We run blasting crews in shipyards and tank farms, and want them off ropes and lifts. We need a remotely driven magnetic crawler that carries a closed blasting head, strips rust and lets our recovery plant take back the grit.

1. It works on steel plate of 12 mm and more, upright and overhead: flat hull sides and bottoms, and the outside of tanks from 10 m diameter, driven up and down. It crosses weld beads 6 mm high.
2. It carries 50 kg on its deck, plus 10 kg of filled hose at the head, and holds twice that loaded weight against sliding.
3. It climbs at 14 m/min, and cleans a strip at least 800 mm wide in one pass.
4. For driving, the head lifts at least 20 mm clear of flat plate.
5. It stays put when power fails. Handset and cabinet stop it through two separate circuits. Two fall-arrest lines hook on at the rear.
6. Head forward and hoses off, it is at most 520 mm wide, 1,200 mm long and 500 mm high. Mass: 68 kg.
7. Our cabinet gives 48 V through a 30 A tether, 1,200 W continuous.
8. Our blast hose has a G 1 1/2 male coupling and 32 mm bore, and feeds an 8 mm nozzle at 8 bar. The recovery hose slips over a 70 mm spigot and pulls 4 kPa.
9. Grit, dust and rinsing water get everywhere. Nozzle and hose must come off with the head in place.
10. We need 60 a year, at a build cost under 25,000 euros each. The builder is a jobbing machine shop with two fitters, and can't pay for injection or die-casting tools.

## Design

**Holding on**

My first tally of drives, magnets and plate already passes the 68 kg asked, so I size for a 78 kg machine. With 50 kg on deck and 10 kg of hose that is 138 kg, or 1,354 N down the wall.

Magnetic steel wheels are the simplest way to hold on. With steel on steel at a friction of 0.2, though, twice the weight needs 13.5 kN. Rubber at 0.7 needs 3.9 kN on the tyres, so I take solid rubber tyres and hang the magnets just off the wall.

Four driven wheels would have to skid to turn. With 7.25 kN of pull on a 480 mm wheelbase, the scrub is 0.7 × 7,250 × 0.24 = 1,218 N m. Four wheels at a steady 120 N m give only 4 × 873 N × 0.219 m = 765 N m. Two driven wheels and a trailing castor turn freely and save two drives, which the price needs.

Two modules hang under the axle. Each holds six N52 blocks, 60 x 50 x 20, in three rows under a 12 mm steel yoke. I estimate 2.9 kN each, to be pull-tested. A third module of three blocks, 1.45 kN, sits 300 mm behind the axle. It is there for driving head down: with the weight 0.22 m off the wall, the tipping moment is 298 N m, and the main modules, centred 23 mm behind the axle, give back only 133. The third adds 435 and keeps the castor down.

Climbing, with the head pressing, the castor takes (133 + 435 + 298 + 122) / 0.482 = 2,050 N of its 3,430, or 2,410 when it is swung round. The tyres then keep 7,250 − 245 − 2,410 = 4,595 N, and at 0.7 they hold 2.4 times the weight.

The main wear plates stand 11.5 mm off the wall, the rear one 9. Loaded tyres give 3 to 4 mm, a little more at the modules' front edge, which leaves at least 7 for a 6 mm bead. A 10 m tank bulges 4.8 mm between the tyres, so 6 mm shims come out there and the modules rise. The wear plates are 1.2 mm stainless 316, which doesn't short the magnets' field, cut and bent with 30 degree lips that ride up on welds.

**One drive, three times**

Climbing asks 1,354 × 0.1375 / 2 = 93 N m of each wheel, plus rolling drag. The width leaves little length: two drives lie end to end inside the axle tube, with 20 mm between their shafts. A three-stage planetary gearbox would have to fit where a strain wave set takes 44 mm, so I buy the strain wave set, size 32, 160 to 1.

A frameless 48 V motor gives 1.07 N m at 8.7 A. Through the gear at 70 per cent that is 120 N m, which leaves 27 per wheel for drag and for the boom, whose weight shifts up to 21 N m to and fro between the wheels over an 800 mm sweep. The gear is rated at 137. A crossed roller bearing, 70 x 100 x 13, carries the output; the tyre's middle is only 21.5 mm outside it. A spring-applied 2 N m brake holds 320 N m at the output without power.

The swing uses the same drive, so the shop makes one set of turned pieces, 180 of each a year. The output hub is 7075. The shaft is C45 with a hardened seal land, and a hardened stainless sleeve runs under the output seal, behind a greased labyrinth.

**Sweeping 800 mm from a 520 mm machine**

A cross slide with 800 mm of travel is wider than the machine may be. A boom that swings the head on a 679 mm radius covers 800 mm in 72 degrees, and it may swing 75 each way. Pins meet a fixed post at 80.

With the boom level on an upright wall, the hoses ask 10 × 9.81 × 0.679 = 67 N m, the 4.4 kg head 29, and boom and lift about 16: 112 together. The head drags with 0.2 × (245 + 50 − 55) N × 0.679 m = 33. That makes 145 going up and 79 coming down, 117 rms, against 135 at the 9.8 A set for this axis.

Tilting the boom would be the cheapest lift, but following the wall over 25 mm would tip the head and open one side of the 138 mm skirt by 5 mm. I use a straight slide instead: two bought size 15 profile rails inside a milled frame, and a 24 V actuator of 1,500 N. Its motor sits beside the screw, to save height.

The actuator only lifts. For work it runs right down, and two nested springs press the head on with 245 N. Overhead, nozzle thrust, head and hoses pull off 55 + 43 + 98 = 196 N, so at normal height the springs win even without suction. With the head 19 mm further down they give only 195 N, and need the suction's 50. No fault in the lift can jack the crawler off the wall.

The bell is the one casting: A356 in sand, on one core, with the port's axis in the parting plane. Milling it from solid would waste most of a block, and a sand pattern spares the die. A pressed rubber liner and a polyurethane sleeve in the port take the rebounding grit. The head slides on a turned polyethylene shoe, whose ramp rises 8 mm. Its bore is 54 mm; the jet leaves the nozzle 13 mm wide, and if it spreads 10 degrees a side over 74 mm, it is 39 mm wide at the wall. The shoe keeps the skirt 4 mm off the wall, and air enters through that gap and twelve 15 mm holes. The nozzle lifts out through the hose thread.

**Frame and bay**

A welded frame would need machining after welding to line up the drive seats. I bolt and dowel two 20 mm side plates, milled out to a 4 mm skin, to a turned tube of 160 outside and 136 inside. Floor, bulkhead and rear wall are laser blanks with milled edges. With the side plates, rear cover and sub-deck they close the electrical bay, and the floor cools the servo drives. Nearly all of it is 6061. The swing motor's cover is printed in PA12, with its gland boss and spigot in one piece.

The servo drives may draw 10, 10 and 6 A and the converter 3: 29 A on a 30 A fuse. Stop loop A opens the contactor, one safety input on each drive and one relay. Loop B opens the second inputs and another relay. The relays feed brakes and lift in series, so either loop alone stops every axis.

Each drive's motor and signal cables pass split glands with their plugs on. The lift cable loops from the rear cover into the boom.

The fitters build the three drives on the bench, close the side plates round tube and bay, slide in the wheel drives, then add deck, swing, boom and head. The magnets go on last. Each block is let down its own pocket on a brass jack screw, against a yoke already in place, and potted.

**Against the brief**

1. Surfaces and welds: magnet gap met on flat plate, 7 mm; 6.3 while the castor stands on a second bead, to be tested. On a 10 m tank with the 6 mm shims out these are 7.6 and 6.9, to be tested; 5 mm shims would leave 6.6 and 5.9, and the last is less than a bead. The pull on tanks drops with the wider gap and is to be tested. Pulling the castor over a 6 mm bead asks (1,354 + 0.62 × 2,050) × 0.1375 / 2 = 180 N m of each wheel for a moment, and both tyres on a bead, if they don't give, (1,354 + 0.31 × 4,955) × 0.1375 / 2 = 199, of its 240 peak: to be tested. The shoe's ramp rises 6 + 2 = 8 mm, so that a 6 mm bead still meets its slope when 2 mm are worn off; a ramp of 5.5 mm would end below the bead's top. On a bead, 6 mm of lift and 7 from the squashed tyres add 2.6 × 13 = 34 N of spring, so with the boom level and the blast off the swing needs 112 + 329 × 0.6 × 0.679 = 246 N m, over its 240 peak: missed. Its peak current must be raised, after a check of plug and gear, and the crossing tested. At 20 degrees the ramp takes 22 mm of the shoe's 25.5 mm wall, which is why the bore is only 54 mm; how fast the grit wears it is to be tested. A shoe worn by 2 mm has half its air gap left, and grit recovery on it is to be tested. The head can't tilt: on a 10 m tank, 400 mm out, the skirt's far side gapes about 9 mm more, so grit recovery there is to be tested. Driving round a tank, the head reaches the wall only from about 20 m diameter.
2. Load and grip: 2.4 times on flat plate by calculation; pull and friction on dusty steel to be tested. Overhead, 7,250 − 1,354 − 245 = 5,651 N still press the wheels on. On a tank the wider gap may take no more than 4,595 − 2 × 1,354 / 0.7 = 726 N off the tyres: to be tested.
3. Speed: to be tested. A winding for 2,400 rpm at 48 V would give only 12.6 m/min on squashed tyres, so 14 takes 2,400 × 14 / 12.6 = 2,670 rpm. The motors are wound for that at 43 V, which leaves the loaded tether 5 V to lose; what it does lose is still to be measured. This winding takes up to 2,670 / 2,400 × 48 / 43 = 1.24 times the current of the slower one. Strip: met, 2 × 679 × sin 75° = 1,310 mm on flat plate; on a 10 m tank the wall 400 mm out lies 16 − 4.8 = 11 mm below the tyres' line, within the head's 19.
4. Head clearance: met, 31 − 4 × 981 / 482 = 23 mm with the tyres squashed.
5. Brakes: met, 320 N m against 127 on the more loaded wheel with the boom swung right out. Stop circuits: to be tested. The two rear eyes are rated 7.4 kN; the wall and its screws need a pull test.
6. Size: length and height met, 1,090 and 455 mm. Width: not shown; it is drawn at the full 520, with nothing left for tolerances or the bulge of loaded tyres, so wheels, tyres and bumper must be narrowed by what these take. Mass: missed, about 78 kg. I see no cheap way to shed 10 kg: can the buyer accept 78, and what the breakaway adds?
7. Power: the motors' shafts take about 730 W, which leaves 470 for losses and the 24 V side; to be tested. Short peaks can reach 29 A, or 1,392 W.
8. Hoses: met, G 1 1/2 thread and 70 mm spigot. Whether 4 kPa draws off both blast air and make-up air through the port's lined 57 mm bore is still to be worked out.
9. Nozzle and hose: met, both come off upward, the 44 mm nozzle through the thread's 44.85 mm core. Sealing: to be tested.
10. Cost: not costed; prices, the pattern's too, and the fitters' hours for 60 a year must be set against the 25,000 euros before release. No piece needs an injection or die-casting tool. One drive used three times, bought rails and castor, laser blanks and a single casting pattern serve it.

The worst weak spot holds up the release: the model that follows has no breakaway for the head. Driven into a stiffener at the wheels' peak torque, it takes the lift frame past its yield of 240 MPa: to about 258 when driving level, and 358 when driving down with the weight behind it. That can drop the head on someone. The lift needs a breakaway that lets go above the 329 × 0.6 + 43 + 98 = 338 N that a bead, the head and its hoses put on it in a climb, but well below the 3,491 × 240 / 258 = 3,247 N at which the frame yields, holds the head on a wire rope, and stops drives and blast; its release force is to be worked out and tested, and it adds mass.

design.py (build123d, millimetres) builds the pieces and their assembly, and ends with product, the parts list, where each made piece names the folder of its shop programs. Its other words: bodies: what moves as one, the first standing still; joins: how the copies of a body hold; joints: a tree, each at 0 in the pose drawn; stops: copies that meet at the end of a range; couples: gears, screws, belts and cables; rolls: how it runs on the floor; springs: their two ends; cables: drawn only; order: each copy with the way it comes from, and how far; show: about six seconds of the product at work; along: threaded on before the wire is fixed; carries: the load of its use; yearly: how many are made in a year; spec: the ratings, loads, sizes and flows of such a product; drives: what moves each axis; tools: tool points with their payload; unit: two parts of one bought reducer or screw. Part 1 of 4:

FILE: design.py
"""Magnetic crawler for abrasive blasting: two driven wheels, a castor, a swing boom, a head lift and a recovery head."""

import math
from functools import cache

from build123d import *


RIGHT, LEFT, BACK, FRONT, UP, DOWN = (1, 0, 0), (-1, 0, 0), (0, 1, 0), (0, -1, 0), (0, 0, 1), (0, 0, -1)
SIDES = (1, -1)
STANDING, HANGING = (Align.CENTER, Align.CENTER, Align.MIN), (Align.CENTER, Align.CENTER, Align.MAX)

# Screws: pitch, clearance hole, counterbore, head diameter, key
PITCH = {3: 0.5, 4: 0.7, 5: 0.8, 6: 1, 8: 1.25, 16: 1.5, 20: 1.5, 25: 1.5}
CLEAR = {3: 3.4, 4: 4.5, 5: 5.5, 6: 6.6, 8: 9, 12: 13}
COUNTERBORE = {4: 7.5, 5: 9.5, 6: 11, 8: 14}
HEAD = {3: 5.5, 4: 7, 5: 8.5, 6: 10, 8: 13}
KEY = {3: 2.5, 4: 3, 5: 4, 6: 5, 8: 6}
SUNK_HEAD = 2.24  # ISO 10642 head, in diameters
DRILL_POINT = 140
PILOT_PLAY, COATED_PLAY, RECESS_PLAY = 0.04, 0.1, 0.2  # on spigots in turned seats, in anodised ones, and in milled ones
BEARING_GRIP = 0.01  # k5 journals
DOWEL_GRIP, DOWEL_PLAY = 0.02, 0.1  # a dowel is pressed into one piece and slides into the other


def ring(d, count, z, start=0, y=0):
    """Points on a bolt circle."""
    turns = [math.radians(start + k * 360 / count) for k in range(count)]
    return [(d / 2 * math.cos(t), y + d / 2 * math.sin(t), z) for t in turns]


def level(points, z):
    return [(p[0], p[1], z) for p in points]


def against(way):
    return tuple(-v for v in way)


def paired(points):
    """The points, and their mirror images on the left."""
    return [(side * p[0], *p[1:]) for side in SIDES for p in points]


# Crossed roller bearing
ROLLER_D = 70  # bore
ROLLER_OD = 100  # outer diameter
ROLLER_B = 13  # width
ROLLER_PITCH = 84.2  # rollers' circle
ROLLER_ROLLER = 4.9  # roller diameter, about
ROLLER_SEAM = 100  # diameter at which the split shows

# Strain wave set, size 32
GEAR_OD = 110  # circular spline outer diameter, h7
GEAR_W = 14  # circular spline width
GEAR_PCD = 100  # its bolt circle
GEAR_N = 12
GEAR_HOLE = 5.5  # its screw holes
GEAR_L = 44  # length over all
GEAR_PD = 81.28  # pitch diameter of the teeth
GEAR_BOSS = 52  # output boss diameter
GEAR_BORE = 26  # output boss bore, H7
GEAR_BPCD = 40  # output bolt circle
GEAR_BN = 8  # output screws
GEAR_BHOLE = 9  # output screw holes, for M8
GEAR_P = 6.2  # how far the input hub stands above the circular spline
GEAR_HUB = 31.4  # input hub diameter
GEAR_SHAFT = 14  # motor shaft bore, H7
GEAR_KEY = 5  # keyway width; 0: held by set screws alone
GEAR_KH = 2.3  # keyway depth in the hub
GEAR_SET = 4  # set screws in the hub, two at 90 degrees

# DIN 6885 key of the wave generator
WAVE_B = 5  # width
WAVE_H = 5  # height
WAVE_L = 16  # length over the round ends
WAVE_CHAMFER = 0.3  # chamfer of the long edges

# DIN 6885 key of the brake rotor
ROTOR_B = 3  # width
ROTOR_H = 3  # height
ROTOR_L = 10  # length over the round ends
ROTOR_CHAMFER = 0.2  # chamfer of the long edges

# Heavy-duty swivel castor
CASTOR_D = 80  # wheel diameter
CASTOR_W = 30  # tread width
CASTOR_H = 108  # total height, floor to plate top
CASTOR_PL = 100  # plate length
CASTOR_PW = 85  # plate width
CASTOR_PT = 4  # plate thickness
CASTOR_HX = 80  # bolt holes apart, along the plate's length
CASTOR_HY = 60  # bolt holes apart, along its width
CASTOR_HOLE = 9  # bolt hole
CASTOR_OFF = 36  # axle behind the swivel axis
CASTOR_HUB = 36  # hub length, between the fork's legs
CASTOR_AXLE = 12  # axle bolt
CASTOR_T = 4  # fork sheet thickness
CASTOR_RACE = 64  # diameter of the swivel bearing
CASTOR_RH = 10  # height of the swivel bearing

# ISO 7379 shoulder screws, by the shoulder's diameter
SHOULDER_THREAD = {6: (5, 9.5), 8: (6, 11)}  # thread, and its length below the shoulder, neck included
SHOULDER_NECK = {6: (3.86, 2.4), 8: (4.58, 2.6)}  # diameter and length of the neck between thread and shoulder
SHOULDER_HEAD = {6: (10, 4.5), 8: (13, 5.5)}  # head diameter and height
SHOULDER_KEY = {6: (3, 2.4), 8: (4, 3.3)}  # hexagon socket, across flats and deep
SHOULDER_RELIEF = 2  # grinding relief under the head, where the shoulder doesn't guide

# Profile rail 15 with a flanged carriage
GUIDE_WR = 15  # rail width
GUIDE_HR = 15  # rail height
GUIDE_WAIST = 11  # rail width between the ball tracks
GUIDE_H = 24  # height from the rail's underside to the carriage's top
GUIDE_GAP = 4.3  # carriage's height above the rail's underside
GUIDE_W = 47  # carriage width
GUIDE_BODY = 32  # carriage width below the flange
GUIDE_FLANGE = 8.9  # flange thickness
GUIDE_LC = 75.6  # carriage length over its double seals and scrapers
GUIDE_LB = 39.4  # length of its steel block
GUIDE_BX = 30  # carriage holes' pitch along the rail
GUIDE_BY = 38  # carriage holes' pitch across
GUIDE_TH = 5  # carriage holes' thread; M4 screws pass it from the rail's side
GUIDE_PITCH = 60  # rail holes' pitch
GUIDE_M = 5  # their thread, in the rail that is tapped from below
GUIDE_SCREW_DEEP = 8  # and its depth

# Hexagon standoff
SPACER_M = 3  # both threads, major diameter
SPACER_PITCH = 0.5  # thread pitch
SPACER_L = 10  # length of the hexagon, the height that it gives
SPACER_STUD = 6  # stud length
SPACER_AF = 5.5  # width across flats
SPACER_DEPTH = 6  # female thread depth

# Ring terminal of the earth wire
EARTH_HOLE = 5.3  # hole in the ring
EARTH_B = 9.5  # ring's outer diameter
EARTH_T = 1  # ring thickness
EARTH_F = 8.3  # from the stud's axis to the sleeve
EARTH_H = 13.5  # sleeve length
EARTH_BARREL = 5.6  # barrel's outer diameter; its bore is BARREL - 2 T
EARTH_BARRELL = 6.2  # barrel length
EARTH_SLEEVE = 6.7  # sleeve diameter before crimping

# Grommet of the lift cable
CORD_HOLE = 8  # hole in the panel
CORD_T = 1.5  # panel thickness
CORD_BORE = 5  # bore, for the cable
CORD_OD = 12  # flange diameter
CORD_F = 1.8  # flange thickness, each side
CORD_H = 5.1  # height over all
CORD_SKIN = 0  # skin that closes the bore at the outer face, 0 if open

# Wheels
WIDTH, TYRE_D, TYRE_W = 520, 275, 82
AXLE_Z = TYRE_D / 2
TREAD_BLOCKS, TREAD_DEEP, RIB_HALF = 36, 3.5, 6
DISC_D, DISC_T, RIM_BORE = 226, 31, 200
RIM_ROOM, RIM_ROOM_Z = 216, (-45, -3)  # the rim is hollowed behind its lip
HUB_ROOM, HUB_ROOM_Z = 94, (5, 22)  # and the disc behind its pilot
POCKETS, POCKET_START, POCKET_AT, POCKET_R, POCKET_REACH, POCKET_DEEP, POCKET_BEVEL = 10, 24, 96, 24, 106, 26, 1.5
WHEEL_SCREW_SEAT, WHEEL_CAP_T = 23, 7
HUB_X = WIDTH / 2 - DISC_T

# Drive, the same for both wheels and the swing; z = 0 is the seat of its flange, the output looks up
FLANGE_D, FLANGE_T, FLANGE_PCD, FLANGE_SCREWS, FLANGE_SEAT = 160, 10, 147, 12, 4.5
HUB_D, HUB_LOW, HUB_FACE, HUB_PCD, HUB_SCREWS, HUB_PILOT, HUB_FLOOR = 125, 11, 24, 110, 16, 70, 5
PILOT_D, PILOT_L, BARREL_D, WAIST_D, WAIST_Z, BARREL_END = 136, 9, 122, 116, -18, -67.5
O_RING_CORD, O_GROOVE_D, O_GROOVE = 2.5, 132, (-6.5, -3.2)
THIN_CORD, THIN_GROOVE_W, THIN_GROOVE_DEEP, SEAL_RING_GROOVE_Z = 1.5, 2.1, 1.2, 2.5  # O-rings on seal ring and motor flange shut the gear's room
ROLLER_TOP, DRAW_GAP = -1, 0.2  # seal ring and bearing nut draw on the bearing's rings, not on housing and hub
ROLLER_LOW = ROLLER_TOP - ROLLER_B
SEAL_BORE, SEAL_OD, SEAL_W, SEAL_RING_PCD, SEAL_RING_SEAT, INPUT_SEAL = 80, 95, 8, 110, 5.5, (17, 30, 7)  # DIN 3760
WEAR_BORE, WEAR_GRIP, WEAR_LOW = 76, 0.06, 0  # the hardened sleeve that the output seal runs on
MAZE_RIM, MAZE_GROOVE = (101, 13.8), (84, 102.6, 14.5)  # labyrinth, packed with grease: the seal ring's rim stands in a groove of the hub; diameters, then top
NUT_M, NUT_PITCH, NUT_D, NUT_T, NUT_RELIEF, NUT_PCD, NUT_HOLE = 68, 1, 82, 7, (66.4, 2), 75, 3.2  # the bearing nut
NUT_END, RELIEF_END = ROLLER_LOW - NUT_T, ROLLER_LOW + DRAW_GAP - NUT_RELIEF[1]
CUP_Z, CUP_BOSS_T, CUP_SPIGOT, RATIO = NUT_END - 1, 0.084 * GEAR_PD, 4, 160  # the flexspline's output face
WAVE_END, WAVE_SCREW_DEEP = CUP_Z - GEAR_L, 11
MOTOR_Z = WAVE_END + GEAR_P
SPLINE_Z = MOTOR_Z + GEAR_W
SHAFT_TOP = SPLINE_Z - 0.5  # short of the wave generator's face, so that the end screw clamps it
INPUT_SEAL_TOP = WAVE_END - 1
MOTOR_FLANGE_T, MOTOR_D, MOTOR_END, SHIELD_END, SHIELD_PCD, SHIELD_PILOT = 8, 90, -124, -136, 80, 72
MOTOR_GROOVE_Z = MOTOR_Z - MOTOR_FLANGE_T / 2
FRONT_BEARING, REAR_BEARING = (17, 35, 10), (15, 32, 9)  # 6003 and 6002: bore, outside, width
FRONT_BEARING_Z, REAR_BEARING_Z, BEARING_FLOAT = -85, -134, 0.5  # the front bearing locates the shaft, the rear one floats
STATOR_D, STATOR_BORE, STACK_TOP, STACK_L, WINDING_L, ROTOR_BORE, AIR_GAP = 70, 51, -92, 18, 5, 40, 0.6
LEAD_NOTCH, LEAD_NOTCH_TOP, LEAD_Z = 10, -111, -116.5
BRAKE_D, BRAKE_L, BRAKE_PCD, BRAKE_BORE, BRAKE_FLANGE, BRAKE_DISC, BRAKE_LEAD_Z = 76, 37, 66, 10, 5, 5.5, -157
BRAKE_END = SHIELD_END - BRAKE_L
ENCODER_PLATE_T, ENCODER_D, ENCODER_L, ENCODER_PCD, ENCODER_BORE, SHAFT_END = 4, 48, 12, 56, 8, -195
ENCODER_Z = BRAKE_END - ENCODER_PLATE_T
ENCODER_LEAD_Z, ENCODER_SET_Z = ENCODER_Z - ENCODER_L / 2, SHAFT_END + 3
SOCKET, SOCKET_X, SOCKET_Y, SOCKET_THREAD, DRIVE_PLUG_L = 16, -26, 42, 7, 30  # two M12 sockets on the encoder plate, for motor and signals
SOCKET_FEET = [(-3.5, y) for y in (-4.5, 4.5)]
SOCKET_HOLES = [(SOCKET_X + x, side * SOCKET_Y + y) for side in SIDES for x, y in SOCKET_FEET]
WAVE_KEY, BRAKE_KEY = (WAVE_B, WAVE_L, 3, -56), (ROTOR_B, ROTOR_L, 1.8, -148)  # DIN 6885: width, length, depth in the shaft, middle
SEAL_RING_HOLES, SHIELD_HOLES, BRAKE_HOLES = ring(SEAL_RING_PCD, 8, 0, 22.5), ring(SHIELD_PCD, 4, 0, 45), ring(BRAKE_PCD, 3, 0, 60)
SPLINE_HOLES, CUP_HOLES, ENCODER_HOLES = ring(GEAR_PCD, GEAR_N, 0), ring(GEAR_BPCD, GEAR_BN, 0), ring(ENCODER_PCD, 2, 0, 90)
HUB_HOLES = ring(HUB_PCD, HUB_SCREWS, 0)
DOWEL_PCD, FLANGE_DOWEL, FLANGE_DOWEL_AT, FLANGE_DOWEL_OUT = 148, (4, 10), 165, 4  # a dowel clocks the flange: its size, its angle and how far it stands out
DRIVE_X, DRIVE_CLOCK = HUB_X - HUB_FACE, 15

# Chassis
INNER_X, PLATE_T, PLATE_TOP, RECESS = 151, 20, 225, 2
OUTER_X = INNER_X + PLATE_T
TAIL_Y, REAR_Y, PLATE_LOW, TAIL_LOW, TRUSS_DEEP = 466, 394, 102, 70, 16
TRUSS = [[(96, 112), (160, 112), (96, 192)], [(110, 192), (162, 192), (162, 127)], [(174, 112), (248, 112), (174, 168)], [(194, 192), (250, 192), (250, 124), (194, 167)],
         [(290, 126), (352, 126), (290, 202)], [(302, 203), (361, 203), (361, 130)], [(314, 102), (352, 102), (339, 75)], [(349, 77), (398, 77), (398, 102), (361, 102)],
         [(416, 78), (458, 78), (458, 102), (416, 102)], [(404, 112), (456, 112), (456, 122), (404, 168)]]
TUBE_D, TUBE_FLAT_Y, TUBE_END_X, TUBE_LEAD_IN = 160, 77, INNER_X + RECESS, 0.8
AXLE_DOWEL, AXLE_DOWEL_OUT, SLEEVE_SCREW_SUNK = (6, 36), 10, 4.5  # tube, side plate and sleeve have dowels and screws of their own, and stay together without the drive
AXLE_DOWELS, SLEEVE_HOLES = [ring(DOWEL_PCD, 1, 0, turn)[0] for turn in (150, 210)], [ring(DOWEL_PCD, 1, 0, turn)[0] for turn in (60, 120, 240, 300)]
SUB_DECK_T, SUB_DECK_END, DECK_T, DECK_END = 12, 290, 3, 253
SUB_DECK_Z, DECK_TOP = PLATE_TOP - SUB_DECK_T, PLATE_TOP + DECK_T
SUB_DECK_PLAY, O_RING_LEAD_IN = 0.15, (1.5, 30)  # to each side plate, sealed from above once it lies; depth and angle, on both faces of its bore
DECK_NOSE = [(46, -15), (72, -36), (134, -36)]
DECK_NARROW_X, DECK_STEP_Y, DECK_CORNER_Y = 156, 64, -15
DECK_WINDOWS = [[(12, 36), (136, 36), (136, 80), (12, 80)], [(62, 92), (136, 92), (136, 138), (100, 138)]]
EDGE_X, EDGE_PITCH = INNER_X + PLATE_T / 2, 55
DECK_SCREW_Y, COVER_SCREW_Y = [80 + k * EDGE_PITCH for k in range(4)], [263 + k * EDGE_PITCH for k in range(3)]
NOSE_HOLES = paired([(44, 6), (72, -14), (101, -14)])
BEARER_Y, BEARER_L, BEARER_W, BEARER_T, BEARER_BOLT_X, BEARER_BOLT_PITCH, BEARER_SCREW_PITCH = 196.5, 104, 30, 20, 131, 28.5, 88
BEARER_HOLES = [(BEARER_BOLT_X, BEARER_Y + k * BEARER_BOLT_PITCH) for k in (-1, 0, 1)]
COVER_T = 4
COVER_TOP = PLATE_TOP + COVER_T
COVER_RIB, COVER_RIB_Y = 8, (296, 376)  # they keep the unscrewed edges down on the gasket
GASKET_X, GASKET_Y, GASKET_W, GASKET_T, GASKET_GROOVE = 153.75, (285, 388), 3.5, 3, (4.5, 2)  # its middle line, and its groove's width and depth
LIFT_SOCKET_AT = (-20, 326)
FLOOR_Z, FLOOR_T, BULKHEAD_Y, BULKHEAD_T, WALL_T = CASTOR_H, 10, 258, 10, 12  # the electrical bay
FLOOR_TOP, WALL_Y = FLOOR_Z + FLOOR_T, REAR_Y - WALL_T
FLOOR_SCREW_Y, WALL_SCREW_Z, WALL_FOOT_X, BAY_SCREW_SUNK = (285, 330, 372), (134, 162), 66, 6
BAY_SCREWS = [(y, FLOOR_Z + FLOOR_T / 2) for y in FLOOR_SCREW_Y] + [(y, z) for y in (BULKHEAD_Y + BULKHEAD_T / 2, WALL_Y + WALL_T / 2) for z in WALL_SCREW_Z]
WALL_FEET = paired([(WALL_FOOT_X, BULKHEAD_Y + BULKHEAD_T / 2), (WALL_FOOT_X, WALL_Y + WALL_T / 2)])
WALL_HEADS, WALL_HEAD_SUNK = paired([(70, BULKHEAD_Y + BULKHEAD_T / 2)]), 5.5
CASTOR_Y, FLOOR_END, FLOOR_TAIL_X = 446, 498, (100, 44)  # the castor stands behind all the magnets, so that none levers load off the tyres onto it
CASTOR_HOLES = paired([(CASTOR_HY / 2, CASTOR_Y + end * CASTOR_HX / 2) for end in (-1, 1)])
EYE_X, EYE_Z, EYE_SHANK, TETHER_Z = 108, 150, 35, 196  # the eyes' shanks stand 6 out of their lock nuts, in the lanes between the servo drives

# Handle and bumper
RAIL_D, RAIL_X, RAIL_Z, RAIL_START, RAIL_KNEE = 32, 201, 197, 152, 410
HANDLE_WALL, HANDLE_RISE, HANDLE_LEG, HANDLE_BEND = 2, 42, 107, 40
CLAMP_Y, CLAMP_T, CLAMP_H, CLAMP_OUT, CLAMP_SLIT, PINCH_AT, PINCH_SEAT, CLAMP_SCREW_Z, CLAMP_SCREW_SUNK = (178, 273, 376), 22, 42, 32, 2, 24, 11, (-14, 5), 7
CLAMP_PLAY, CLAMP_LEAD_IN = 0.4, 1  # the handle slides in freely; the pinch screws take up the play
BUMPER_Y, BUMPER_Z, BUMPER_WALL, ARM_X, ARM_T, ARM_RING = -146, 228, 2.5, 124, 38, 20
EYE_PLAY, EYE_LEAD_IN = 0.6, 1  # drawn tube slides through freely; the set screws press it against the front of the eyes
ARM_SCREW_Z, ARM_SCREW_PITCH, ARM_SCREW_SEAT, ARM_SET_SEAT = 148, 20, -92, 24

# Magnets
MODULE_X, CASE_L, CASE_FRONT, CASE_RAMP_TOP, CASE_TOP = 81, 138, -102, 57, 74
WALL_GAP, SKID_T, SKID_BEND, POTTING = 11.5, 1.2, 1.2, 0.3  # the loaded tyres take 3 to 4 off the gap, which leaves room for a weld of 6; epoxy lies between magnets and wear plate
SOLE_Z, SOLE, RAMP, RAMP_ANGLE, SKID_LIP, SKID_SCREW_AT = WALL_GAP + SKID_T, (-58, 106), 12, 30, 13.5, 8.5  # the wear plate's lips are screwed to the ramps
RAMP_TOP = SOLE_Z + RAMP * math.tan(math.radians(RAMP_ANGLE))
CASE_STEPS, SKID_SCREW_X, SKID_NOTCH = ((-82, 50), -62), 48, (13, 2.5)
MAGNET, MAGNET_Z, MAGNET_PLAY, MAGNET_LEAD_IN = (60, 50, 20), SOLE_Z + POTTING, 0.4, 0.5
MIDDLE_ROW, ROW_PITCH, COLUMN_PITCH = 23, 53.5, 68.4  # three rows, north, south, north to the wall; each block has a pocket of its own
YOKE_Z, YOKE_L, YOKE_W, YOKE_T, YOKE_TAB = MAGNET_Z + MAGNET[2], 132, 162, 12, (42, 118)
YOKE_TOP = YOKE_Z + YOKE_T
YOKE_SCREW_PITCH = 45  # the rear screw's head passes the rear hanger when the gap shims are out
HANGER_L, HANGER_TOP, LEDGE_TOP, LEDGE_Y, SHIM_T, HANGER_LEG, HANGER_RIB, HANGER_KNEE = 112, 135, 93, 117, 6, 8, 3, 107
HANGER_Z, REAR_HANGER_Z = CASE_TOP + SHIM_T, YOKE_TOP + SHIM_T
LEDGE_T = LEDGE_TOP - HANGER_Z
HANGER_SCREW_X, HANGER_SCREW_Z, CASE_SCREW_X, CASE_SCREW_Y, SHIM_BOLT_X, SHIM_BOLT_Y = (-40, 0, 40), 125, 24, 93, 31, 109
REAR_SCREW_Y, REAR_HANGER_TOP, CASE_SCREW_GRIP = 110, 133, YOKE_T  # the rear hanger ends under the glands, and its screws hold the yoke itself
TAIL_MAGNET_Y, TAIL_DROP, TAIL_CASE_L, TAIL_SOLE_W, TAIL_YOKE_W, TAIL_SKID_SCREW_X = 300, 2.5, 238, 60, 60, 68  # ahead of the castor's swing; the tyres' give counts less there, so it hangs lower
TAIL_SCREWS, TAIL_TOP = paired([(110, -21), (110, 21)]), YOKE_TOP - TAIL_DROP
POST_D, POST_L = 22, FLOOR_Z - SHIM_T - TAIL_TOP  # the two posts that it hangs on
POSTS = paired([(EYE_X, 0)])  # their screws come from below, beside the magnets, and end in the free lanes over the floor

# Turret and boom
SWING_Y, SWING_Z, TURRET_FOOT_D, TURRET_FOOT_T, TURRET_PCD, TURRET_PILOT = 180, 262, 195, 5, 178, 140
TURRET_HOLES = ring(TURRET_PCD, 8, 0, 22.5)
TURRET_GROOVE_D, TURRET_GROOVE, CAN_SPIGOT, CAN_GROOVE = 136, (-7.6, -4.3), 5.5, (1, 4.3)  # two O-rings seal in the sub-deck's bore
CAN_D, CAN_WALL, CAN_END, CAN_FLANGE_T, CAN_PCD, CAN_BOSS, CAN_BOSS_T = 132, 3, 61, 4, 154, 66, 7  # the swing motor's cover
CAN_HOLES = ring(CAN_PCD, 4, 0, 45)
CAP_Z, CAP_T, CAP_SCREW_SEAT, CAP_RECESS = SWING_Z + HUB_FACE, 16, 9, 22
STOP_AT, STOP_PIN, STOP_PIN_OUT = 146.25, (10, 30), 10  # two pins in the cap's rim meet a post on the flange at 80 degrees each way, behind the boom's clamp
STOP_INNER, STOP_FOOT_T, STOP_TOP, STOP_W, STOP_SCREWS = 64, 9, 37, 13, (120, 180)  # heights from the flange's seat; the angles of its two screws
BOOM_Z, BOOM_D, BOOM_WALL, BOOM_END, SPLIT = 342, 50, 4, -330, 4
BOOM_PLUG_T, BOOM_PLUG_L, LIFT_CABLE_D, DOWEL_HOLE, END_DOWEL_Y = 3, 11, 5, 6 - DOWEL_GRIP, 56
BLOCK_W, BLOCK_L, BLOCK_TOP, BLOCK_SCREW_SEAT, BLOCK_SLOT, BLOCK_BEVEL, DOWEL_Y = 80, 90, 36, 24, 4.5, 0.8, -33
BLOCK_HOLES = paired([(32, -22.5), (32, 22.5)])
END_W, END_L, END_TOP, END_LOW, END_STEP = 92, 72, 33, -45, (86, 20, 44)
END_HOLES = paired([(34, 33), (34, 61)])

# Lift; the frame's origin is the middle of the boom's end
FRAME_W, FRAME_T, FRAME_TOP, FRAME_LOW, BRIDGE_LOW, BEVEL = 131, 10, 113, -165, 26, 3
CHEEK_DEEP, CHEEK_KNEE, TONGUE_W, TONGUE_T, TONGUE_LOW, TONGUE_SLOT_X = 37, -46, 74, 8, -49, (25, 34)
TONGUE_END_X, WEB_LOW, RAIL_SHOULDER = 31, -24, 3.5  # the web ties the cheeks down to where the guide blocks come, and runs on behind each rail as its shoulder
EAR_GAP, EAR_T, EAR_DEEP, EAR_LOW, PIN_Y, PIN_Z = 21, 9, 44, 92, -34, 102
FRAME_SCREWS, TONGUE_SCREWS, FRAME_SCREW_SEAT = paired([(35, 35)]), paired([(17, -36)]), 3.5
CABLE_HOLE = (14, 4)
GUIDE_Y, GUIDE_L, GUIDE_SCREW_Z, SLIDE_Z = -FRAME_T - GUIDE_WR / 2, 135, (-137, -137 + GUIDE_PITCH), -11  # at either stop, 2 of rail or more stand beyond the scrapers
LIFT_UP, LIFT_DOWN, LINK_Z = 30, 20, 250
NECK_Z, NECK_END, CARRIAGE_END, EAR_TOP, ARM_TOP = (-38, 25), 16, 42, 8.5, -31
LINK_FLANGE_W, LINK_FLANGE_Y, LINK_FLANGE_Z, FLANGE_STEP = 84, (-43, -35), (-28, 34), (2, 6)  # the flange is stepped behind: how far in, and how long
FLANGE_GROOVE = (70, 3, 2, 27.5)  # along its face, over the link: length, width, depth and height
LINK_SCREWS, LINK_DOWELS = paired([(24, -11), (24, 14)]), paired([(11, 0)])
ACTUATOR_Y = BOOM_END + PIN_Y
ACTUATOR_SPAN, ACTUATOR_ROD, ACTUATOR_TUBE, ACTUATOR_MOTOR, ACTUATOR_OFFSET = BOOM_Z + PIN_Z - LINK_Z, 20, 30, 42, 43
GEARBOX_Z, MOTOR_CAN_END, TUBE_END = (-33, -11), -116, -148
ACTUATOR_EYE, PIVOT = 6.4, (6, 30)  # both eyes take the same shoulder screw
TUBE_ROOM, ROD_ROOM = (38, 12), 27  # a channel that is open behind, and a hole that clears the rod by 3.5: grit falls through, and nothing rubs the rod
ROD_BLOCK_W, ROD_BLOCK_Y, ROD_BLOCK_H, ROD_BLOCK_R, ROD_BLOCK_LEAD_IN = 31, (-20, 25), 18, 7, 2  # on the rod's end; it lifts the carriage by a pocket's ceiling
ROD_PLAY, ROD_PIN_SEAT, POCKET_PLAY = 0.2, -10.5, 1.5  # the pin's shoulder seats in the block's front wall; the pocket leaves room for grit all round
POCKET_LEAD_IN = 3  # finds the rod block again when the head has floated right off it
FLOAT = 32  # how far the head gives way as drawn, until the spring guide meets the saddle; fully lowered, it has LIFT_DOWN more
SPRING_AT, SPRING_SEAT, SPRING_SUNK = (18, 70), 34, 13
SPRING_GUIDE, SPRING_GUIDE_FOOT = (18.6, 12), (24, 3)  # outside and bore; its foot lies flush in the carriage's arm, under the inner spring
SPRING_L = BOOM_Z + END_LOW + SPRING_SUNK - LINK_Z - ARM_TOP
# Two springs, one in the other and wound opposite ways, 2.6 N/mm together. They press the head on with 245 N, and 195 N at 19 down;
# overhead, 55 N of nozzle thrust, the head's 43 N and the hoses' 98 N pull it off, and 50 N of suction help to hold it.
OUTER_SPRING, INNER_SPRING = (32, 2.8, 14, 191), (24, 2.2, 19, 180)  # outside, wire, coils and free length
STOP_BOLT, STOP_BOLT_ROOM = (8, 120), 10.5  # through the springs; its head catches the carriage 22 down, with or without the actuator

# Head; heights from the wall
HEAD_Y, LINK_W, LINK_H, LINK_FRONT, JAW_X, JAW_END = -499, 70, 40, -58, -1.5, 41
HEAD_CAP_X, HEAD_CAP_BOSS, HEAD_CAP_EAR, HEAD_CAP_SEAT, HEAD_CAP_PANEL = 16, (50, -35, 16), (29, -42), 24, (38, 47, 30, 2)
LINK_POCKET = (54, (46, 70), 33)  # open to the wall
JAW_SCREWS = [(y, z) for y in (-48, 34) for z in (-10, 10)]
BELL_D, BELL_WALL, BELL_LOW, CONE_Z, THROAT_D, NECK_D, COLLAR_D, BELL_TOP = 116, 6, 32, (157, 180), 64, 56, 60, 284
COLLAR_LUG = (10, 36)  # width and reach
NECK_SPAN = (LINK_Z - LINK_H / 2 - 0.5, LINK_Z + LINK_H / 2)
HOSE_D, HOSE_PITCH, HOSE_CORE, HOSE_THREAD_L, HOSE_RELIEF, HOSE_GASKET_T = 47.8, 2.309, 44.85, 22, (48.4, 4), 3  # G 1 1/2 to ISO 228: the hose's blast coupling screws down on the gasket
NOZZLE_D, NOZZLE_SEAT_D, NOZZLE_SEAT, NOZZLE_PASS, NOZZLE_TIP, NOZZLE_SET_Z = 44, 44.2, 188, 36, 75, 203
HOSE_END = BELL_TOP - HOSE_THREAD_L
NOZZLE_TOP = HOSE_END - HOSE_GASKET_T
PORT_D, PORT_BORE, PORT_Z, PORT_RISE, PORT_L, PORT_BLEND = 70, 62, 120, 35, 124, 2.5
SKIRT_D, SKIRT_SEAT_D, SKIRT_WALL, SKIRT_Z = 138, 114, 6, (5, 43, 60)
LINER_WALL, LINER_PLAY, LINER_DRAFT, PORT_LINER_WALL, PORT_LINER_START, PORT_LINER_MITRE = 4, 0.3, 0.6, 2.5, 43, 11
BARB_TOP, SKIRT_STRETCH, SKIRT_LIP = 42, 3, 2.5
SHOE_D, SHOE_BORE, SHOE_SOLE, SHOE_RAMP, SHOE_RAMP_ANGLE = 105, 54, 1, 8, 20  # the head rides on a slippery shoe, which keeps the skirt 4 off the wall: the make-up air comes in there
SHOE_SEAT_D, SHOE_PLAY, SHOE_FLANGE_Z, LINER_LOW = 108, 0.4, 29, 40  # its spigot stands in the bell's bored mouth, under the liner
AIR_HOLES, AIR_HOLE_D, AIR_HOLE_Z = 12, 15, 18  # with the skirt's gap they pass 280 m3/h at 4 kPa, which sucks the head on with 50 N

# Electrics
GLAND_M, GLAND_AF, GLAND_L, GLAND_THREAD, GLAND_SEAT_D, GLAND_NUT_T = 25, 30, 26, 11, 36, 4  # one split gland takes both cables of a drive; its hole passes their plugs
DRIVE_CABLES, CABLE_APART = (7, 6.5), 9.5  # motor and signal cable
GLAND_X, GLAND_Z = (96, -70, -119), 168  # in the bulkhead; each axis has over 31 free all round for a spanner, which comes from below
TUBE_GLAND_X, TUBE_GLAND_RISE, TUBE_GLAND_SEAT, CAN_GLAND_Z = 58, 25, 77.5, 85  # those in the drive tube lean up, away from the rear hangers
SERVO_X, SERVO_Y, SERVO_SIZE, SERVO_SCREW_PITCH, CONVERTER_X = (84, -84, -132), 327, (30, 70, 44), 50, 132
PLUG, PLUG_AT = 12, {"motor": (-7, -9), "signal": (7, -9), "bus": (0, 9), "control": (0, 26), "input": (0, -26)}
CONTACTOR_X, RESISTOR_X, UNIT_Z, UNIT_SCREW_PITCH, CONTACTOR_L, RESISTOR_L = 46, -20, 182, 52, 30, 20
FUSE_X, FUSE_Z, FUSE_L, EARTH_X, EARTH_Z = -34, 182, 16, 36, 205
BRANCH_X, BRANCH_Z, BRANCH_L = 84, 196, 14
BOARD_SIZE, BOARD_Y, BOARD_LIFT = (130, 96, 1.6), 330, SPACER_L
BOARD_HOLES, BOARD_CORNER = [*paired([(59, -36), (59, 42)]), (0, 0)], 3
HEADERS = {"supply": (38, 38), "tether": (-8, 38), "right drive": (57, 8), "left drives": (-57, 20), "coil": (30, -38), "lift": (-20, 0)}  # middles of the board's plugs


def outline(plane, corners):
    """A polygon on a plane; a corner's third number is its radius."""
    if sum(a[0] * b[1] - a[1] * b[0] for a, b in zip(corners, [*corners[1:], corners[0]])) < 0:
        corners = corners[::-1]
    with BuildSketch(plane) as shape:
        Polygon(*[c[:2] for c in corners], align=None)
        for u, v, radius in (c for c in corners if len(c) > 2):
            fillet(shape.vertices().sort_by_distance((u, v, 0))[0], radius)
    return shape.sketch


def section(corners):
    """Half of a turned piece as (radius, z); a corner's third number is its chamfer."""
    points = []
    for before, corner, after in zip([corners[-1], *corners], corners, [*corners[1:], corners[0]]):
        here = Vector(*corner[:2])
        points += [tuple(here + (Vector(*p[:2]) - here).normalized() * corner[2])[:2] for p in (before, after)] if len(corner) > 2 else [corner]
    return outline(Plane.XZ, points)


def seats(points, way):
    """Places at these points whose z looks along way."""
    return [Location(Plane(p, z_dir=way)) for p in points]


def bore(points, way, d, depth):
    """Plain holes, entered from the side that way names; a through thread is one at the major diameter."""
    with Locations(*seats(points, way)):
        Cylinder(d / 2, depth, align=HANGING, mode=Mode.SUBTRACT)


def tap(points, way, m, depth):
    """Blind threads, drilled three pitches deeper."""
    core, drilled = (m - PITCH[m]) / 2, depth + 3 * PITCH[m]
    point = core / math.tan(math.radians(DRILL_POINT / 2))
    hole = Solid.revolve(Face(Wire.make_polygon([(r, 0, z) for r, z in ((0, 0), (m / 2, 0), (m / 2, -depth), (core, -depth), (core, -drilled), (0, -drilled - point))])), 360, Axis.Z)
    with Locations(*seats(points, way)):
        add(hole, mode=Mode.SUBTRACT)


def drill(points, way, d, depth):
    """Blind holes that end in the drill's point."""
    bore(points, way, d, depth)
    with Locations(*seats(points, way)), Locations((0, 0, -depth)):
        Cone(0, d / 2, d / 2 / math.tan(math.radians(DRILL_POINT / 2)), align=HANGING, mode=Mode.SUBTRACT)


def counterbore(points, way, m, depth, sunk):
    bore(points, way, COUNTERBORE[m], sunk)
    bore(points, way, CLEAR[m], depth)


def countersink(points, way, m, depth):
    with Locations(*seats(points, way)):
        Cone(m / 2, SUNK_HEAD * m / 2, (SUNK_HEAD - 1) * m / 2, align=HANGING, mode=Mode.SUBTRACT)
    bore(points, way, CLEAR[m], depth)


def block(x, y, z, mode=Mode.ADD):
    """A box between these limits."""
    with Locations((min(x), min(y), min(z))):
        Box(abs(x[1] - x[0]), abs(y[1] - y[0]), abs(z[1] - z[0]), align=Align.MIN, mode=mode)


def both(size):
    return -size / 2, size / 2


def disc(d, low, high, mode=Mode.ADD):
    with Locations((0, 0, low)):
        Cylinder(d / 2, high - low, align=STANDING, mode=mode)


def o_ring_groove(d, span):
    low, high = span
    revolve(section([(d / 2, low), (d / 2 + O_RING_CORD, low), (d / 2 + O_RING_CORD, high), (d / 2, high)]), Axis.Z, mode=Mode.SUBTRACT)


def thin_groove(bore_d, z):
    """Diameter and span of the groove for a thin O-ring that seals in this bore."""
    return bore_d - 2 * THIN_GROOVE_DEEP, (z - THIN_GROOVE_W / 2, z + THIN_GROOVE_W / 2)


def lead_in(points, way, d, deep, angle=45):
    """Chamfers the mouths of bores; the angle is taken from their axis."""
    with Locations(*seats(points, way)):
        Cone(d / 2, d / 2 + deep * math.tan(math.radians(angle)), deep, align=HANGING, mode=Mode.SUBTRACT)


def flange_dowel_hole(z, turn):
    """The seat of the dowel that clocks a drive which is turned by this angle."""
    d, length = FLANGE_DOWEL
    drill(ring(DOWEL_PCD, 1, z, FLANGE_DOWEL_AT + turn), UP, d - DOWEL_GRIP, length - FLANGE_DOWEL_OUT + 1.5)


# ---------------------------------------------------------------- Drive: made pieces

@cache
def make_gear_housing():
    pilot, recess = (PILOT_D - PILOT_PLAY) / 2, BARREL_D / 2
    with BuildPart() as housing:
        revolve(section([(FLANGE_D / 2, FLANGE_T, 0.5), (FLANGE_D / 2, 0, 0.5), (pilot, 0), (pilot, -PILOT_L, 1), (BARREL_D / 2, -PILOT_L), (BARREL_D / 2, WAIST_Z, 1),
                         (WAIST_D / 2, WAIST_Z), (WAIST_D / 2, BARREL_END, 0.5), (GEAR_OD / 2, BARREL_END, 1), (GEAR_OD / 2, SPLINE_Z), (45, SPLINE_Z, 0.5), (45, ROLLER_LOW, 0.5), (ROLLER_OD / 2, ROLLER_LOW),
                         (ROLLER_OD / 2, ROLLER_TOP - DRAW_GAP, 0.5), (recess, ROLLER_TOP - DRAW_GAP), (recess, FLANGE_T, 0.8)]), Axis.Z)
        o_ring_groove(O_GROOVE_D, O_GROOVE)
        counterbore(ring(FLANGE_PCD, FLANGE_SCREWS, FLANGE_T), UP, 5, FLANGE_T, FLANGE_T - FLANGE_SEAT)
        tap(level(SEAL_RING_HOLES, ROLLER_TOP - DRAW_GAP), UP, 4, 11)
        tap(level(SPLINE_HOLES, SPLINE_Z), DOWN, 5, 14.5)
        drill(ring(DOWEL_PCD, 1, 0, FLANGE_DOWEL_AT), DOWN, FLANGE_DOWEL[0] + DOWEL_PLAY, FLANGE_DOWEL_OUT + 1)
    return housing.part


@cache
def make_seal_ring():
    """Clamps the roller bearing's outer ring and carries the lip seal."""
    outer, floor, (rim, top) = (BARREL_D - PILOT_PLAY) / 2, FLANGE_T - SEAL_W, MAZE_RIM
    with BuildPart() as seal_ring:
        revolve(section([(rim / 2, top, 0.3), (rim / 2, FLANGE_T), (outer, FLANGE_T, 0.5), (outer, ROLLER_TOP, 0.5), (44.5, ROLLER_TOP, 0.5), (44.5, floor), (SEAL_OD / 2, floor), (SEAL_OD / 2, top, 0.8)]), Axis.Z)
        o_ring_groove(*thin_groove(BARREL_D, SEAL_RING_GROOVE_Z))
        counterbore(level(SEAL_RING_HOLES, FLANGE_T), UP, 4, FLANGE_T - ROLLER_TOP, FLANGE_T - SEAL_RING_SEAT)
    return seal_ring.part


@cache
def make_output_hub():
    """The flexspline is screwed straight to its boss: 8 x 22 kN x 0.12 x 20 mm hold 420 N m, more than the brake's 320."""
    pilot, journal, land, spigot = (HUB_PILOT - COATED_PLAY) / 2, (ROLLER_D + BEARING_GRIP) / 2, (WEAR_BORE + WEAR_GRIP) / 2, (GEAR_BORE - PILOT_PLAY) / 2
    top, journal_end, relief, (inner, outer, maze_top) = HUB_FACE + 3, ROLLER_LOW + DRAW_GAP, NUT_RELIEF[0] / 2, MAZE_GROOVE
    with BuildPart() as hub:
        revolve(section([(28, top, 0.5), (pilot, top, 0.8), (pilot, HUB_FACE), (HUB_D / 2, HUB_FACE, 0.3), (HUB_D / 2, HUB_LOW, 0.8), (land, HUB_LOW), (land, ROLLER_TOP, 0.4),
                         (journal, ROLLER_TOP), (journal, journal_end, 0.5), (relief, journal_end), (relief, RELIEF_END), (NUT_M / 2, RELIEF_END), (NUT_M / 2, NUT_END, 0.6),
                         (GEAR_BOSS / 2, NUT_END), (GEAR_BOSS / 2, CUP_Z), (spigot, CUP_Z), (spigot, CUP_Z - CUP_SPIGOT, 0.5), (0, CUP_Z - CUP_SPIGOT), (0, HUB_FLOOR), (28, HUB_FLOOR)]), Axis.Z)
        revolve(section([(inner / 2, HUB_LOW), (outer / 2, HUB_LOW), (outer / 2, maze_top), (inner / 2, maze_top)]), Axis.Z, mode=Mode.SUBTRACT)
        bore(level(HUB_HOLES, HUB_FACE), UP, 4, HUB_FACE - HUB_LOW)
        tap(level(CUP_HOLES, CUP_Z), DOWN, 8, 15.5)
    return hub.part


@cache
def make_bearing_nut():
    """M68 x 1; clamps the roller bearing's inner ring, and is turned by a pin spanner."""
    with BuildPart() as nut:
        add(sleeve(NUT_M, NUT_D, NUT_END, ROLLER_LOW))
        bore(ring(NUT_PCD, 4, NUT_END), DOWN, NUT_HOLE, 4)
    return nut.part


@cache
def make_wear_sleeve():
    """Hardened and plunge-ground; it is pressed on with retaining compound."""
    with BuildPart() as land:
        revolve(section([(WEAR_BORE / 2, WEAR_LOW, 0.3), (SEAL_BORE / 2, WEAR_LOW, 1), (SEAL_BORE / 2, HUB_LOW), (WEAR_BORE / 2, HUB_LOW, 0.6)]), Axis.Z)
    return land.part


@cache
def make_motor_housing():
    flange, back, seat, lip = (GEAR_OD - PILOT_PLAY) / 2, MOTOR_Z - MOTOR_FLANGE_T, FRONT_BEARING[1] / 2 + 0.01, FRONT_BEARING_Z + FRONT_BEARING[2]
    seal, seal_low = INPUT_SEAL[1] / 2, INPUT_SEAL_TOP - INPUT_SEAL[2]
    with BuildPart() as housing:
        revolve(section([(flange, MOTOR_Z, 0.5), (flange, back, 0.5), (MOTOR_D / 2, back), (MOTOR_D / 2, MOTOR_END, 0.3), (SHIELD_PILOT / 2, MOTOR_END, 0.3), (SHIELD_PILOT / 2, MOTOR_END + 2.5),
                         (STATOR_D / 2 + 0.025, MOTOR_END + 2.5, 0.5), (STATOR_D / 2 + 0.025, STACK_TOP), (STATOR_D / 2 - 1.2, STACK_TOP), (STATOR_D / 2 - 1.2, FRONT_BEARING_Z),
                         (seat, FRONT_BEARING_Z, 0.5), (seat, lip), (seal - 1, lip), (seal - 1, seal_low), (seal, seal_low), (seal, INPUT_SEAL_TOP, 0.5),
                         (17.5, INPUT_SEAL_TOP), (17.5, MOTOR_Z - 1.5), (42, MOTOR_Z - 1.5), (42, MOTOR_Z)]), Axis.Z)
        o_ring_groove(*thin_groove(GEAR_OD, MOTOR_GROOVE_Z))
        bore(level(SPLINE_HOLES, MOTOR_Z), UP, CLEAR[5], MOTOR_FLANGE_T)
        tap(level(SHIELD_HOLES, MOTOR_END), DOWN, 4, 10)
        block((-MOTOR_D, 0), both(LEAD_NOTCH), (MOTOR_END, LEAD_NOTCH_TOP), Mode.SUBTRACT)
    return housing.part


@cache
def make_rotor_shaft():
    front, rear, rotor = (FRONT_BEARING[0] + BEARING_GRIP) / 2, (REAR_BEARING[0] + BEARING_GRIP) / 2, (ROTOR_BORE - 0.03) / 2
    wave, brake, encoder = ((d - 0.02) / 2 for d in (GEAR_SHAFT, BRAKE_BORE, ENCODER_BORE))
    top, shoulder, rotor_end = SHAFT_TOP, REAR_BEARING_Z + REAR_BEARING[2], STACK_TOP - STACK_L - 2
    with BuildPart() as shaft:
        revolve(section([(0, top), (wave, top, 0.5), (wave, WAVE_END), (front, WAVE_END, 0.5), (front, FRONT_BEARING_Z), (10.5, FRONT_BEARING_Z), (10.5, FRONT_BEARING_Z - 2), (22, FRONT_BEARING_Z - 2, 0.3),
                         (22, STACK_TOP + 2), (rotor, STACK_TOP + 2), (rotor, rotor_end, 0.8), (9.5, rotor_end), (9.5, shoulder), (rear, shoulder), (rear, REAR_BEARING_Z, 0.5),
                         (brake, REAR_BEARING_Z), (brake, BRAKE_END + 14, 0.5), (encoder, BRAKE_END + 14), (encoder, SHAFT_END, 0.5), (0, SHAFT_END)]), Axis.Z)
        for (width, length, deep, middle), d in ((WAVE_KEY, GEAR_SHAFT), (BRAKE_KEY, BRAKE_BORE)):
            with BuildSketch(Plane.YZ.offset(d / 2 - deep)):
                with Locations((0, middle)):
                    SlotOverall(length, width, rotation=90)
            extrude(amount=deep, mode=Mode.SUBTRACT)
        tap([(0, 0, top)], UP, 5, WAVE_SCREW_DEEP)
    return shaft.part


@cache
def make_end_shield():
    pilot, seat, floor = (SHIELD_PILOT - PILOT_PLAY) / 2, REAR_BEARING[1] / 2, REAR_BEARING_Z - BEARING_FLOAT
    with BuildPart() as shield:
        revolve(section([(pilot, MOTOR_END + 2, 0.5), (pilot, MOTOR_END), (MOTOR_D / 2, MOTOR_END, 0.3), (MOTOR_D / 2, SHIELD_END, 0.3), (13.5, SHIELD_END), (13.5, floor),
                         (seat, floor), (seat, MOTOR_END + 2, 0.5)]), Axis.Z)
        counterbore(level(SHIELD_HOLES, SHIELD_END), DOWN, 4, MOTOR_END - SHIELD_END, 4.5)
        bore(level(BRAKE_HOLES, SHIELD_END), DOWN, 4, MOTOR_END + 2 - SHIELD_END)
    return shield.part


@cache
def make_encoder_plate():
    """Its two ears carry the sockets."""
    with BuildPart() as plate:
        with BuildSketch():
            Circle(BRAKE_D / 2 + 1)
            with Locations((SOCKET_X, 0)):
                RectangleRounded(SOCKET + 2, 2 * SOCKET_Y + SOCKET + 2, 3)
        extrude(amount=ENCODER_PLATE_T)
        bore([(0, 0, ENCODER_PLATE_T)], UP, 21, ENCODER_PLATE_T)
        bore(level(BRAKE_HOLES, ENCODER_PLATE_T), UP, CLEAR[4], ENCODER_PLATE_T)
        bore(level(ENCODER_HOLES, ENCODER_PLATE_T), UP, 3, ENCODER_PLATE_T)
        bore(level(SOCKET_HOLES, ENCODER_PLATE_T), UP, CLEAR[3], ENCODER_PLATE_T)
    return plate.part


# ---------------------------------------------------------------- Drive: bought parts, in the drive's coordinates

def sleeve(inner, outer, low, high, edge=0.3):
    """A plain ring with broken edges."""
    with BuildPart() as piece:
        revolve(section([(inner / 2, low, edge), (outer / 2, low, edge), (outer / 2, high, edge), (inner / 2, high, edge)]), Axis.Z)
    return piece.part


@cache
def make_ball_ring(size, outer):
    inside, outside, width = size
    parting = inside + 0.32 * (outside - inside)
    return sleeve(parting + 0.3, outside, 0, width) if outer else sleeve(inside, parting, 0, width)


@cache
def make_lip_seal(shaft, outside, width):
    """Type AS; its open side, with the sealing lip, looks down to z = 0, and the dust lip up."""
    lip, rim = shaft / 2, outside / 2
    with BuildPart() as seal:
        revolve(section([(rim, 0, 0.5), (rim, width, 0.5), (lip - 0.1, width), (lip - 0.1, width - 0.6), (lip + 1, width - 2), (lip - 0.3, 3), (lip + 1, 1), (lip + 2.5, 1), (lip + 2.5, width - 2),
                         (rim - 2, width - 2), (rim - 2, 0)]), Axis.Z)
    return seal.part


@cache
def make_o_ring(d, cord=O_RING_CORD):
    with BuildPart() as o_ring:
        Torus((d + cord) / 2, cord / 2)
    return o_ring.part

@cache
def make_stator():
    low, inner, outer = STACK_TOP - STACK_L, STATOR_BORE / 2, STATOR_D / 2
    with BuildPart() as stator:
        revolve(section([(inner, STACK_TOP), (inner + 1.3, STACK_TOP), (inner + 1.3, STACK_TOP + WINDING_L, 1.5), (outer - 2, STACK_TOP + WINDING_L, 1.5), (outer - 2, STACK_TOP), (outer, STACK_TOP), (outer, low),
                         (outer - 2, low), (outer - 2, low - WINDING_L - 2.5, 1), (inner + 1.3, low - WINDING_L - 2.5, 1), (inner + 1.3, low), (inner, low)]), Axis.Z)
        with Locations((0, 0, low)), PolarLocations(inner, 18):
            Box(2.4, 1.2, STACK_L, align=STANDING, mode=Mode.SUBTRACT)  # slot mouths
    return stator.part


@cache
def make_rotor():
    with BuildPart() as rotor:
        add(sleeve(ROTOR_BORE, STATOR_BORE - 2 * AIR_GAP, STACK_TOP - STACK_L - 2, STACK_TOP + 2))
        with Locations((0, 0, STACK_TOP - STACK_L / 2)), PolarLocations(STATOR_BORE / 2 - AIR_GAP, 20):
            Box(5, 0.5, STACK_L + 4, mode=Mode.SUBTRACT)  # between the magnets
    return rotor.part


@cache
def make_brake_body():
    rubbing = SHIELD_END - BRAKE_FLANGE
    with BuildPart() as brake:
        disc(BRAKE_D, BRAKE_END, SHIELD_END)
        disc(BRAKE_D + 1, rubbing - BRAKE_DISC, rubbing, Mode.SUBTRACT)
        with Locations(*level(BRAKE_HOLES, rubbing)):
            Cylinder(3.5, BRAKE_DISC, align=HANGING)
        disc(19, BRAKE_END, SHIELD_END, Mode.SUBTRACT)
        bore(level(BRAKE_HOLES, SHIELD_END), UP, 4.3, BRAKE_L)
    return brake.part


@cache
def make_brake_rotor():
    rubbing = SHIELD_END - BRAKE_FLANGE
    with BuildPart() as rotor:
        disc(BRAKE_PCD - 9, rubbing - BRAKE_DISC, rubbing)
        disc(18, rubbing - 14, rubbing)
        disc(BRAKE_BORE, BRAKE_END, SHIELD_END, Mode.SUBTRACT)
        block((0, BRAKE_BORE / 2 + 1.4), both(BRAKE_KEY[0]), (BRAKE_END, SHIELD_END), Mode.SUBTRACT)
    return rotor.part


@cache
def make_encoder_body():
    with BuildPart() as encoder:
        disc(ENCODER_D, ENCODER_Z - ENCODER_L, ENCODER_Z)
        with BuildSketch(Plane.XY.offset(ENCODER_Z)):
            SlotCenterToCenter(ENCODER_PCD, 8, rotation=90)
        extrude(amount=-2)
        bore(level(ENCODER_HOLES, ENCODER_Z), UP, CLEAR[3], 2)
        disc(15.1, SHAFT_END, ENCODER_Z, Mode.SUBTRACT)
    return encoder.part


@cache
def make_encoder_hub():
    with BuildPart() as hub:
        add(sleeve(ENCODER_BORE, 15, SHAFT_END, ENCODER_Z - 0.5))
        bore([(-7.5, 0, ENCODER_SET_Z)], LEFT, 3, 7.5)
    return hub.part


@cache
def make_drive_socket():
    """An angled M12 socket that hangs under z = 0, its mouth toward +x."""
    with BuildPart() as socket:
        Box(SOCKET, SOCKET, SOCKET, align=HANGING)
        chamfer(socket.edges().filter_by(Axis.Z).group_by(Axis.X)[0], 1)
        bore([(SOCKET / 2, 0, -SOCKET / 2)], RIGHT, 12, SOCKET_THREAD + 0.5)
        bore(level(SOCKET_FEET, 0), UP, 3, 6)
    return socket.part


@cache
def make_drive_plug():
    """z = 0 seats on the socket."""
    with BuildPart() as plug:
        revolve(section([(0, -SOCKET_THREAD), (6, -SOCKET_THREAD, 0.5), (6, 0), (7.5, 0, 0.5), (7.5, 10, 0.5), (6.5, 10), (6.5, 22), (4.5, DRIVE_PLUG_L), (0, DRIVE_PLUG_L)]), Axis.Z)
    return plug.part


# ---------------------------------------------------------------- Wheels

@cache
def make_wheel():
    """z = 0 seats on the output hub."""
    inner = DISC_T - TYRE_W
    with BuildPart() as wheel:
        revolve(section([(0, DISC_T), (DISC_D / 2, DISC_T, 0.3), (DISC_D / 2, inner, 1), (RIM_BORE / 2, inner, 1), (RIM_BORE / 2, 0),
                         (HUB_PILOT / 2, 0, 0.5), (HUB_PILOT / 2, DISC_T - WHEEL_CAP_T), (0, DISC_T - WHEEL_CAP_T)]), Axis.Z)
        disc(RIM_ROOM, *RIM_ROOM_Z, Mode.SUBTRACT)
        disc(HUB_ROOM, *HUB_ROOM_Z, Mode.SUBTRACT)
        with BuildSketch() as pocket:
            with Locations((POCKET_AT, 0)):
                Circle(POCKET_R)
            Circle(POCKET_REACH, mode=Mode.INTERSECT)
            fillet(pocket.vertices().filter_by(lambda v: abs(v.Y) > 1), 8.5)
        with BuildSketch(Plane.XY.offset(DISC_T)) as pockets:
            with PolarLocations(0, POCKETS, POCKET_START):
                add(pocket.sketch)
        extrude(pockets.sketch, -POCKET_DEEP, mode=Mode.SUBTRACT)
        chamfer([edge for rim in wheel.faces().sort_by(Axis.Z)[-1].inner_wires() for edge in rim.edges()], POCKET_BEVEL)
        counterbore(level(HUB_HOLES, DISC_T), UP, 4, DISC_T, DISC_T - WHEEL_SCREW_SEAT)
    return wheel.part


@cache
def make_tyre():
    """Solid tyre with a ribbed centre and two rows of blocks; z = 0 is its middle."""
    r, half, crown = TYRE_D / 2, TYRE_W / 2, 5
    zigzag = [(0, RIB_HALF + 1), (2, 13), (-2.5, 19), (-1, 25), (3, 29), (1.5, 35), (1.5, half + 2)]
    with BuildPart() as tyre:
        with BuildSketch(Plane.XZ) as carcass:
            with BuildLine():
                Polyline((r - crown, half), (DISC_D / 2, half), (DISC_D / 2, -half), (r - crown, -half))
                ThreePointArc((r - crown, -half), (r, 0), (r - crown, half))
            make_face()
            fillet(carcass.vertices().group_by(Axis.X)[-1], 9)
            with Locations((r, -RIB_HALF), (r, RIB_HALF)):
                Rectangle(2 * TREAD_DEEP, 2, mode=Mode.SUBTRACT)
            with Locations((r, 0)):
                Rectangle(TREAD_DEEP, 1.2, mode=Mode.SUBTRACT)
        revolve(axis=Axis.Z)
        grooves = []
        for side in SIDES:
            floor = Plane((r - TREAD_DEEP + 1.3, 0, 0), x_dir=(0, 1, 0), z_dir=(1, 0, side * 0.14))
            corners = [(side * (u - 1.2), side * v) for u, v in zigzag] + [(side * (u + 1.2), side * v) for u, v in zigzag[::-1]]
            groove = Solid.extrude(outline(floor, corners).face(), Vector(8, 0, 0))
            grooves += [groove.rotate(Axis.Z, (k + side / 4) * 360 / TREAD_BLOCKS) for k in range(TREAD_BLOCKS)]
        add(grooves, mode=Mode.SUBTRACT)
        with PolarLocations(r, TREAD_BLOCKS // 2):
            with Locations((0, 0, RIB_HALF / 2)):
                Box(TREAD_DEEP - 0.5, 1.6, RIB_HALF, mode=Mode.SUBTRACT)  # cuts across the outer rib
        for side in SIDES:
            with PolarLocations(r, TREAD_BLOCKS, (0.5 + side / 4) * 360 / TREAD_BLOCKS):
                with Locations((0, 0, side * 20)):
                    Box(TREAD_DEEP + 1.5, 0.7, 14, rotation=(20, 0, 0), mode=Mode.SUBTRACT)  # a sipe in each block
    return tyre.part


# ---------------------------------------------------------------- Chassis

TUBE_GLAND_WAY = (0, math.cos(math.radians(TUBE_GLAND_RISE)), math.sin(math.radians(TUBE_GLAND_RISE)))
TUBE_GLANDS = paired([(TUBE_GLAND_X, *(TUBE_GLAND_SEAT * v for v in TUBE_GLAND_WAY[1:]))])


@cache
def make_drive_tube():
    """Its origin is the axle's middle."""
    end = TUBE_END_X
    with BuildPart() as tube:
        add(sleeve(PILOT_D, TUBE_D, -end, end, TUBE_LEAD_IN), rotation=(0, 90, 0))
        block((-end, end), both(TUBE_D), (SUB_DECK_Z - AXLE_Z, TUBE_D), Mode.SUBTRACT)
        for side in SIDES:
            block((-end, end), (side * TUBE_FLAT_Y, side * TUBE_D), both(TUBE_D), Mode.SUBTRACT)
            tap([(side * end, y, z) for y, z, _ in ring(FLANGE_PCD, FLANGE_SCREWS, 0, DRIVE_CLOCK)], (side, 0, 0), 5, 15)
            tap([(side * end, y, z) for y, z, _ in SLEEVE_HOLES], (side, 0, 0), 4, 14)
            drill([(side * end, y, z) for y, z, _ in AXLE_DOWELS], (side, 0, 0), AXLE_DOWEL[0] + DOWEL_PLAY, AXLE_DOWEL_OUT + 1)
            bore([(x, side * TUBE_FLAT_Y, HANGER_SCREW_Z - AXLE_Z) for x, in paired([(MODULE_X + x,) for x in HANGER_SCREW_X])], (0, side, 0), 6, 16)
        bore(paired([(ARM_X + x, -TUBE_FLAT_Y, ARM_SCREW_Z - AXLE_Z) for x in both(ARM_SCREW_PITCH)]), FRONT, 6, 16)
        bore(level(NOSE_HOLES, SUB_DECK_Z - AXLE_Z), UP, 6, 16)
        bore(TUBE_GLANDS, TUBE_GLAND_WAY, GLAND_M, 20)  # M25 x 1.5 glands, on spot faces
        bore(TUBE_GLANDS, against(TUBE_GLAND_WAY), GLAND_SEAT_D, 5)
    return tube.part


SLEEVE_L = DRIVE_X - OUTER_X + RECESS


@cache
def make_axle_sleeve():
    """Carries the drive out into the wheel"""
    with BuildPart() as spacer:
        add(sleeve(PILOT_D, TUBE_D - RECESS_PLAY, 0, SLEEVE_L, 0.8))
        bore(ring(FLANGE_PCD, FLANGE_SCREWS, SLEEVE_L, DRIVE_CLOCK), UP, CLEAR[5], SLEEVE_L)
        counterbore(level(SLEEVE_HOLES, SLEEVE_L), UP, 4, SLEEVE_L, SLEEVE_SCREW_SUNK)
        drill(AXLE_DOWELS, DOWN, AXLE_DOWEL[0] + DOWEL_PLAY, AXLE_DOWEL_OUT + 1)
        flange_dowel_hole(SLEEVE_L, DRIVE_CLOCK)
    return spacer.part
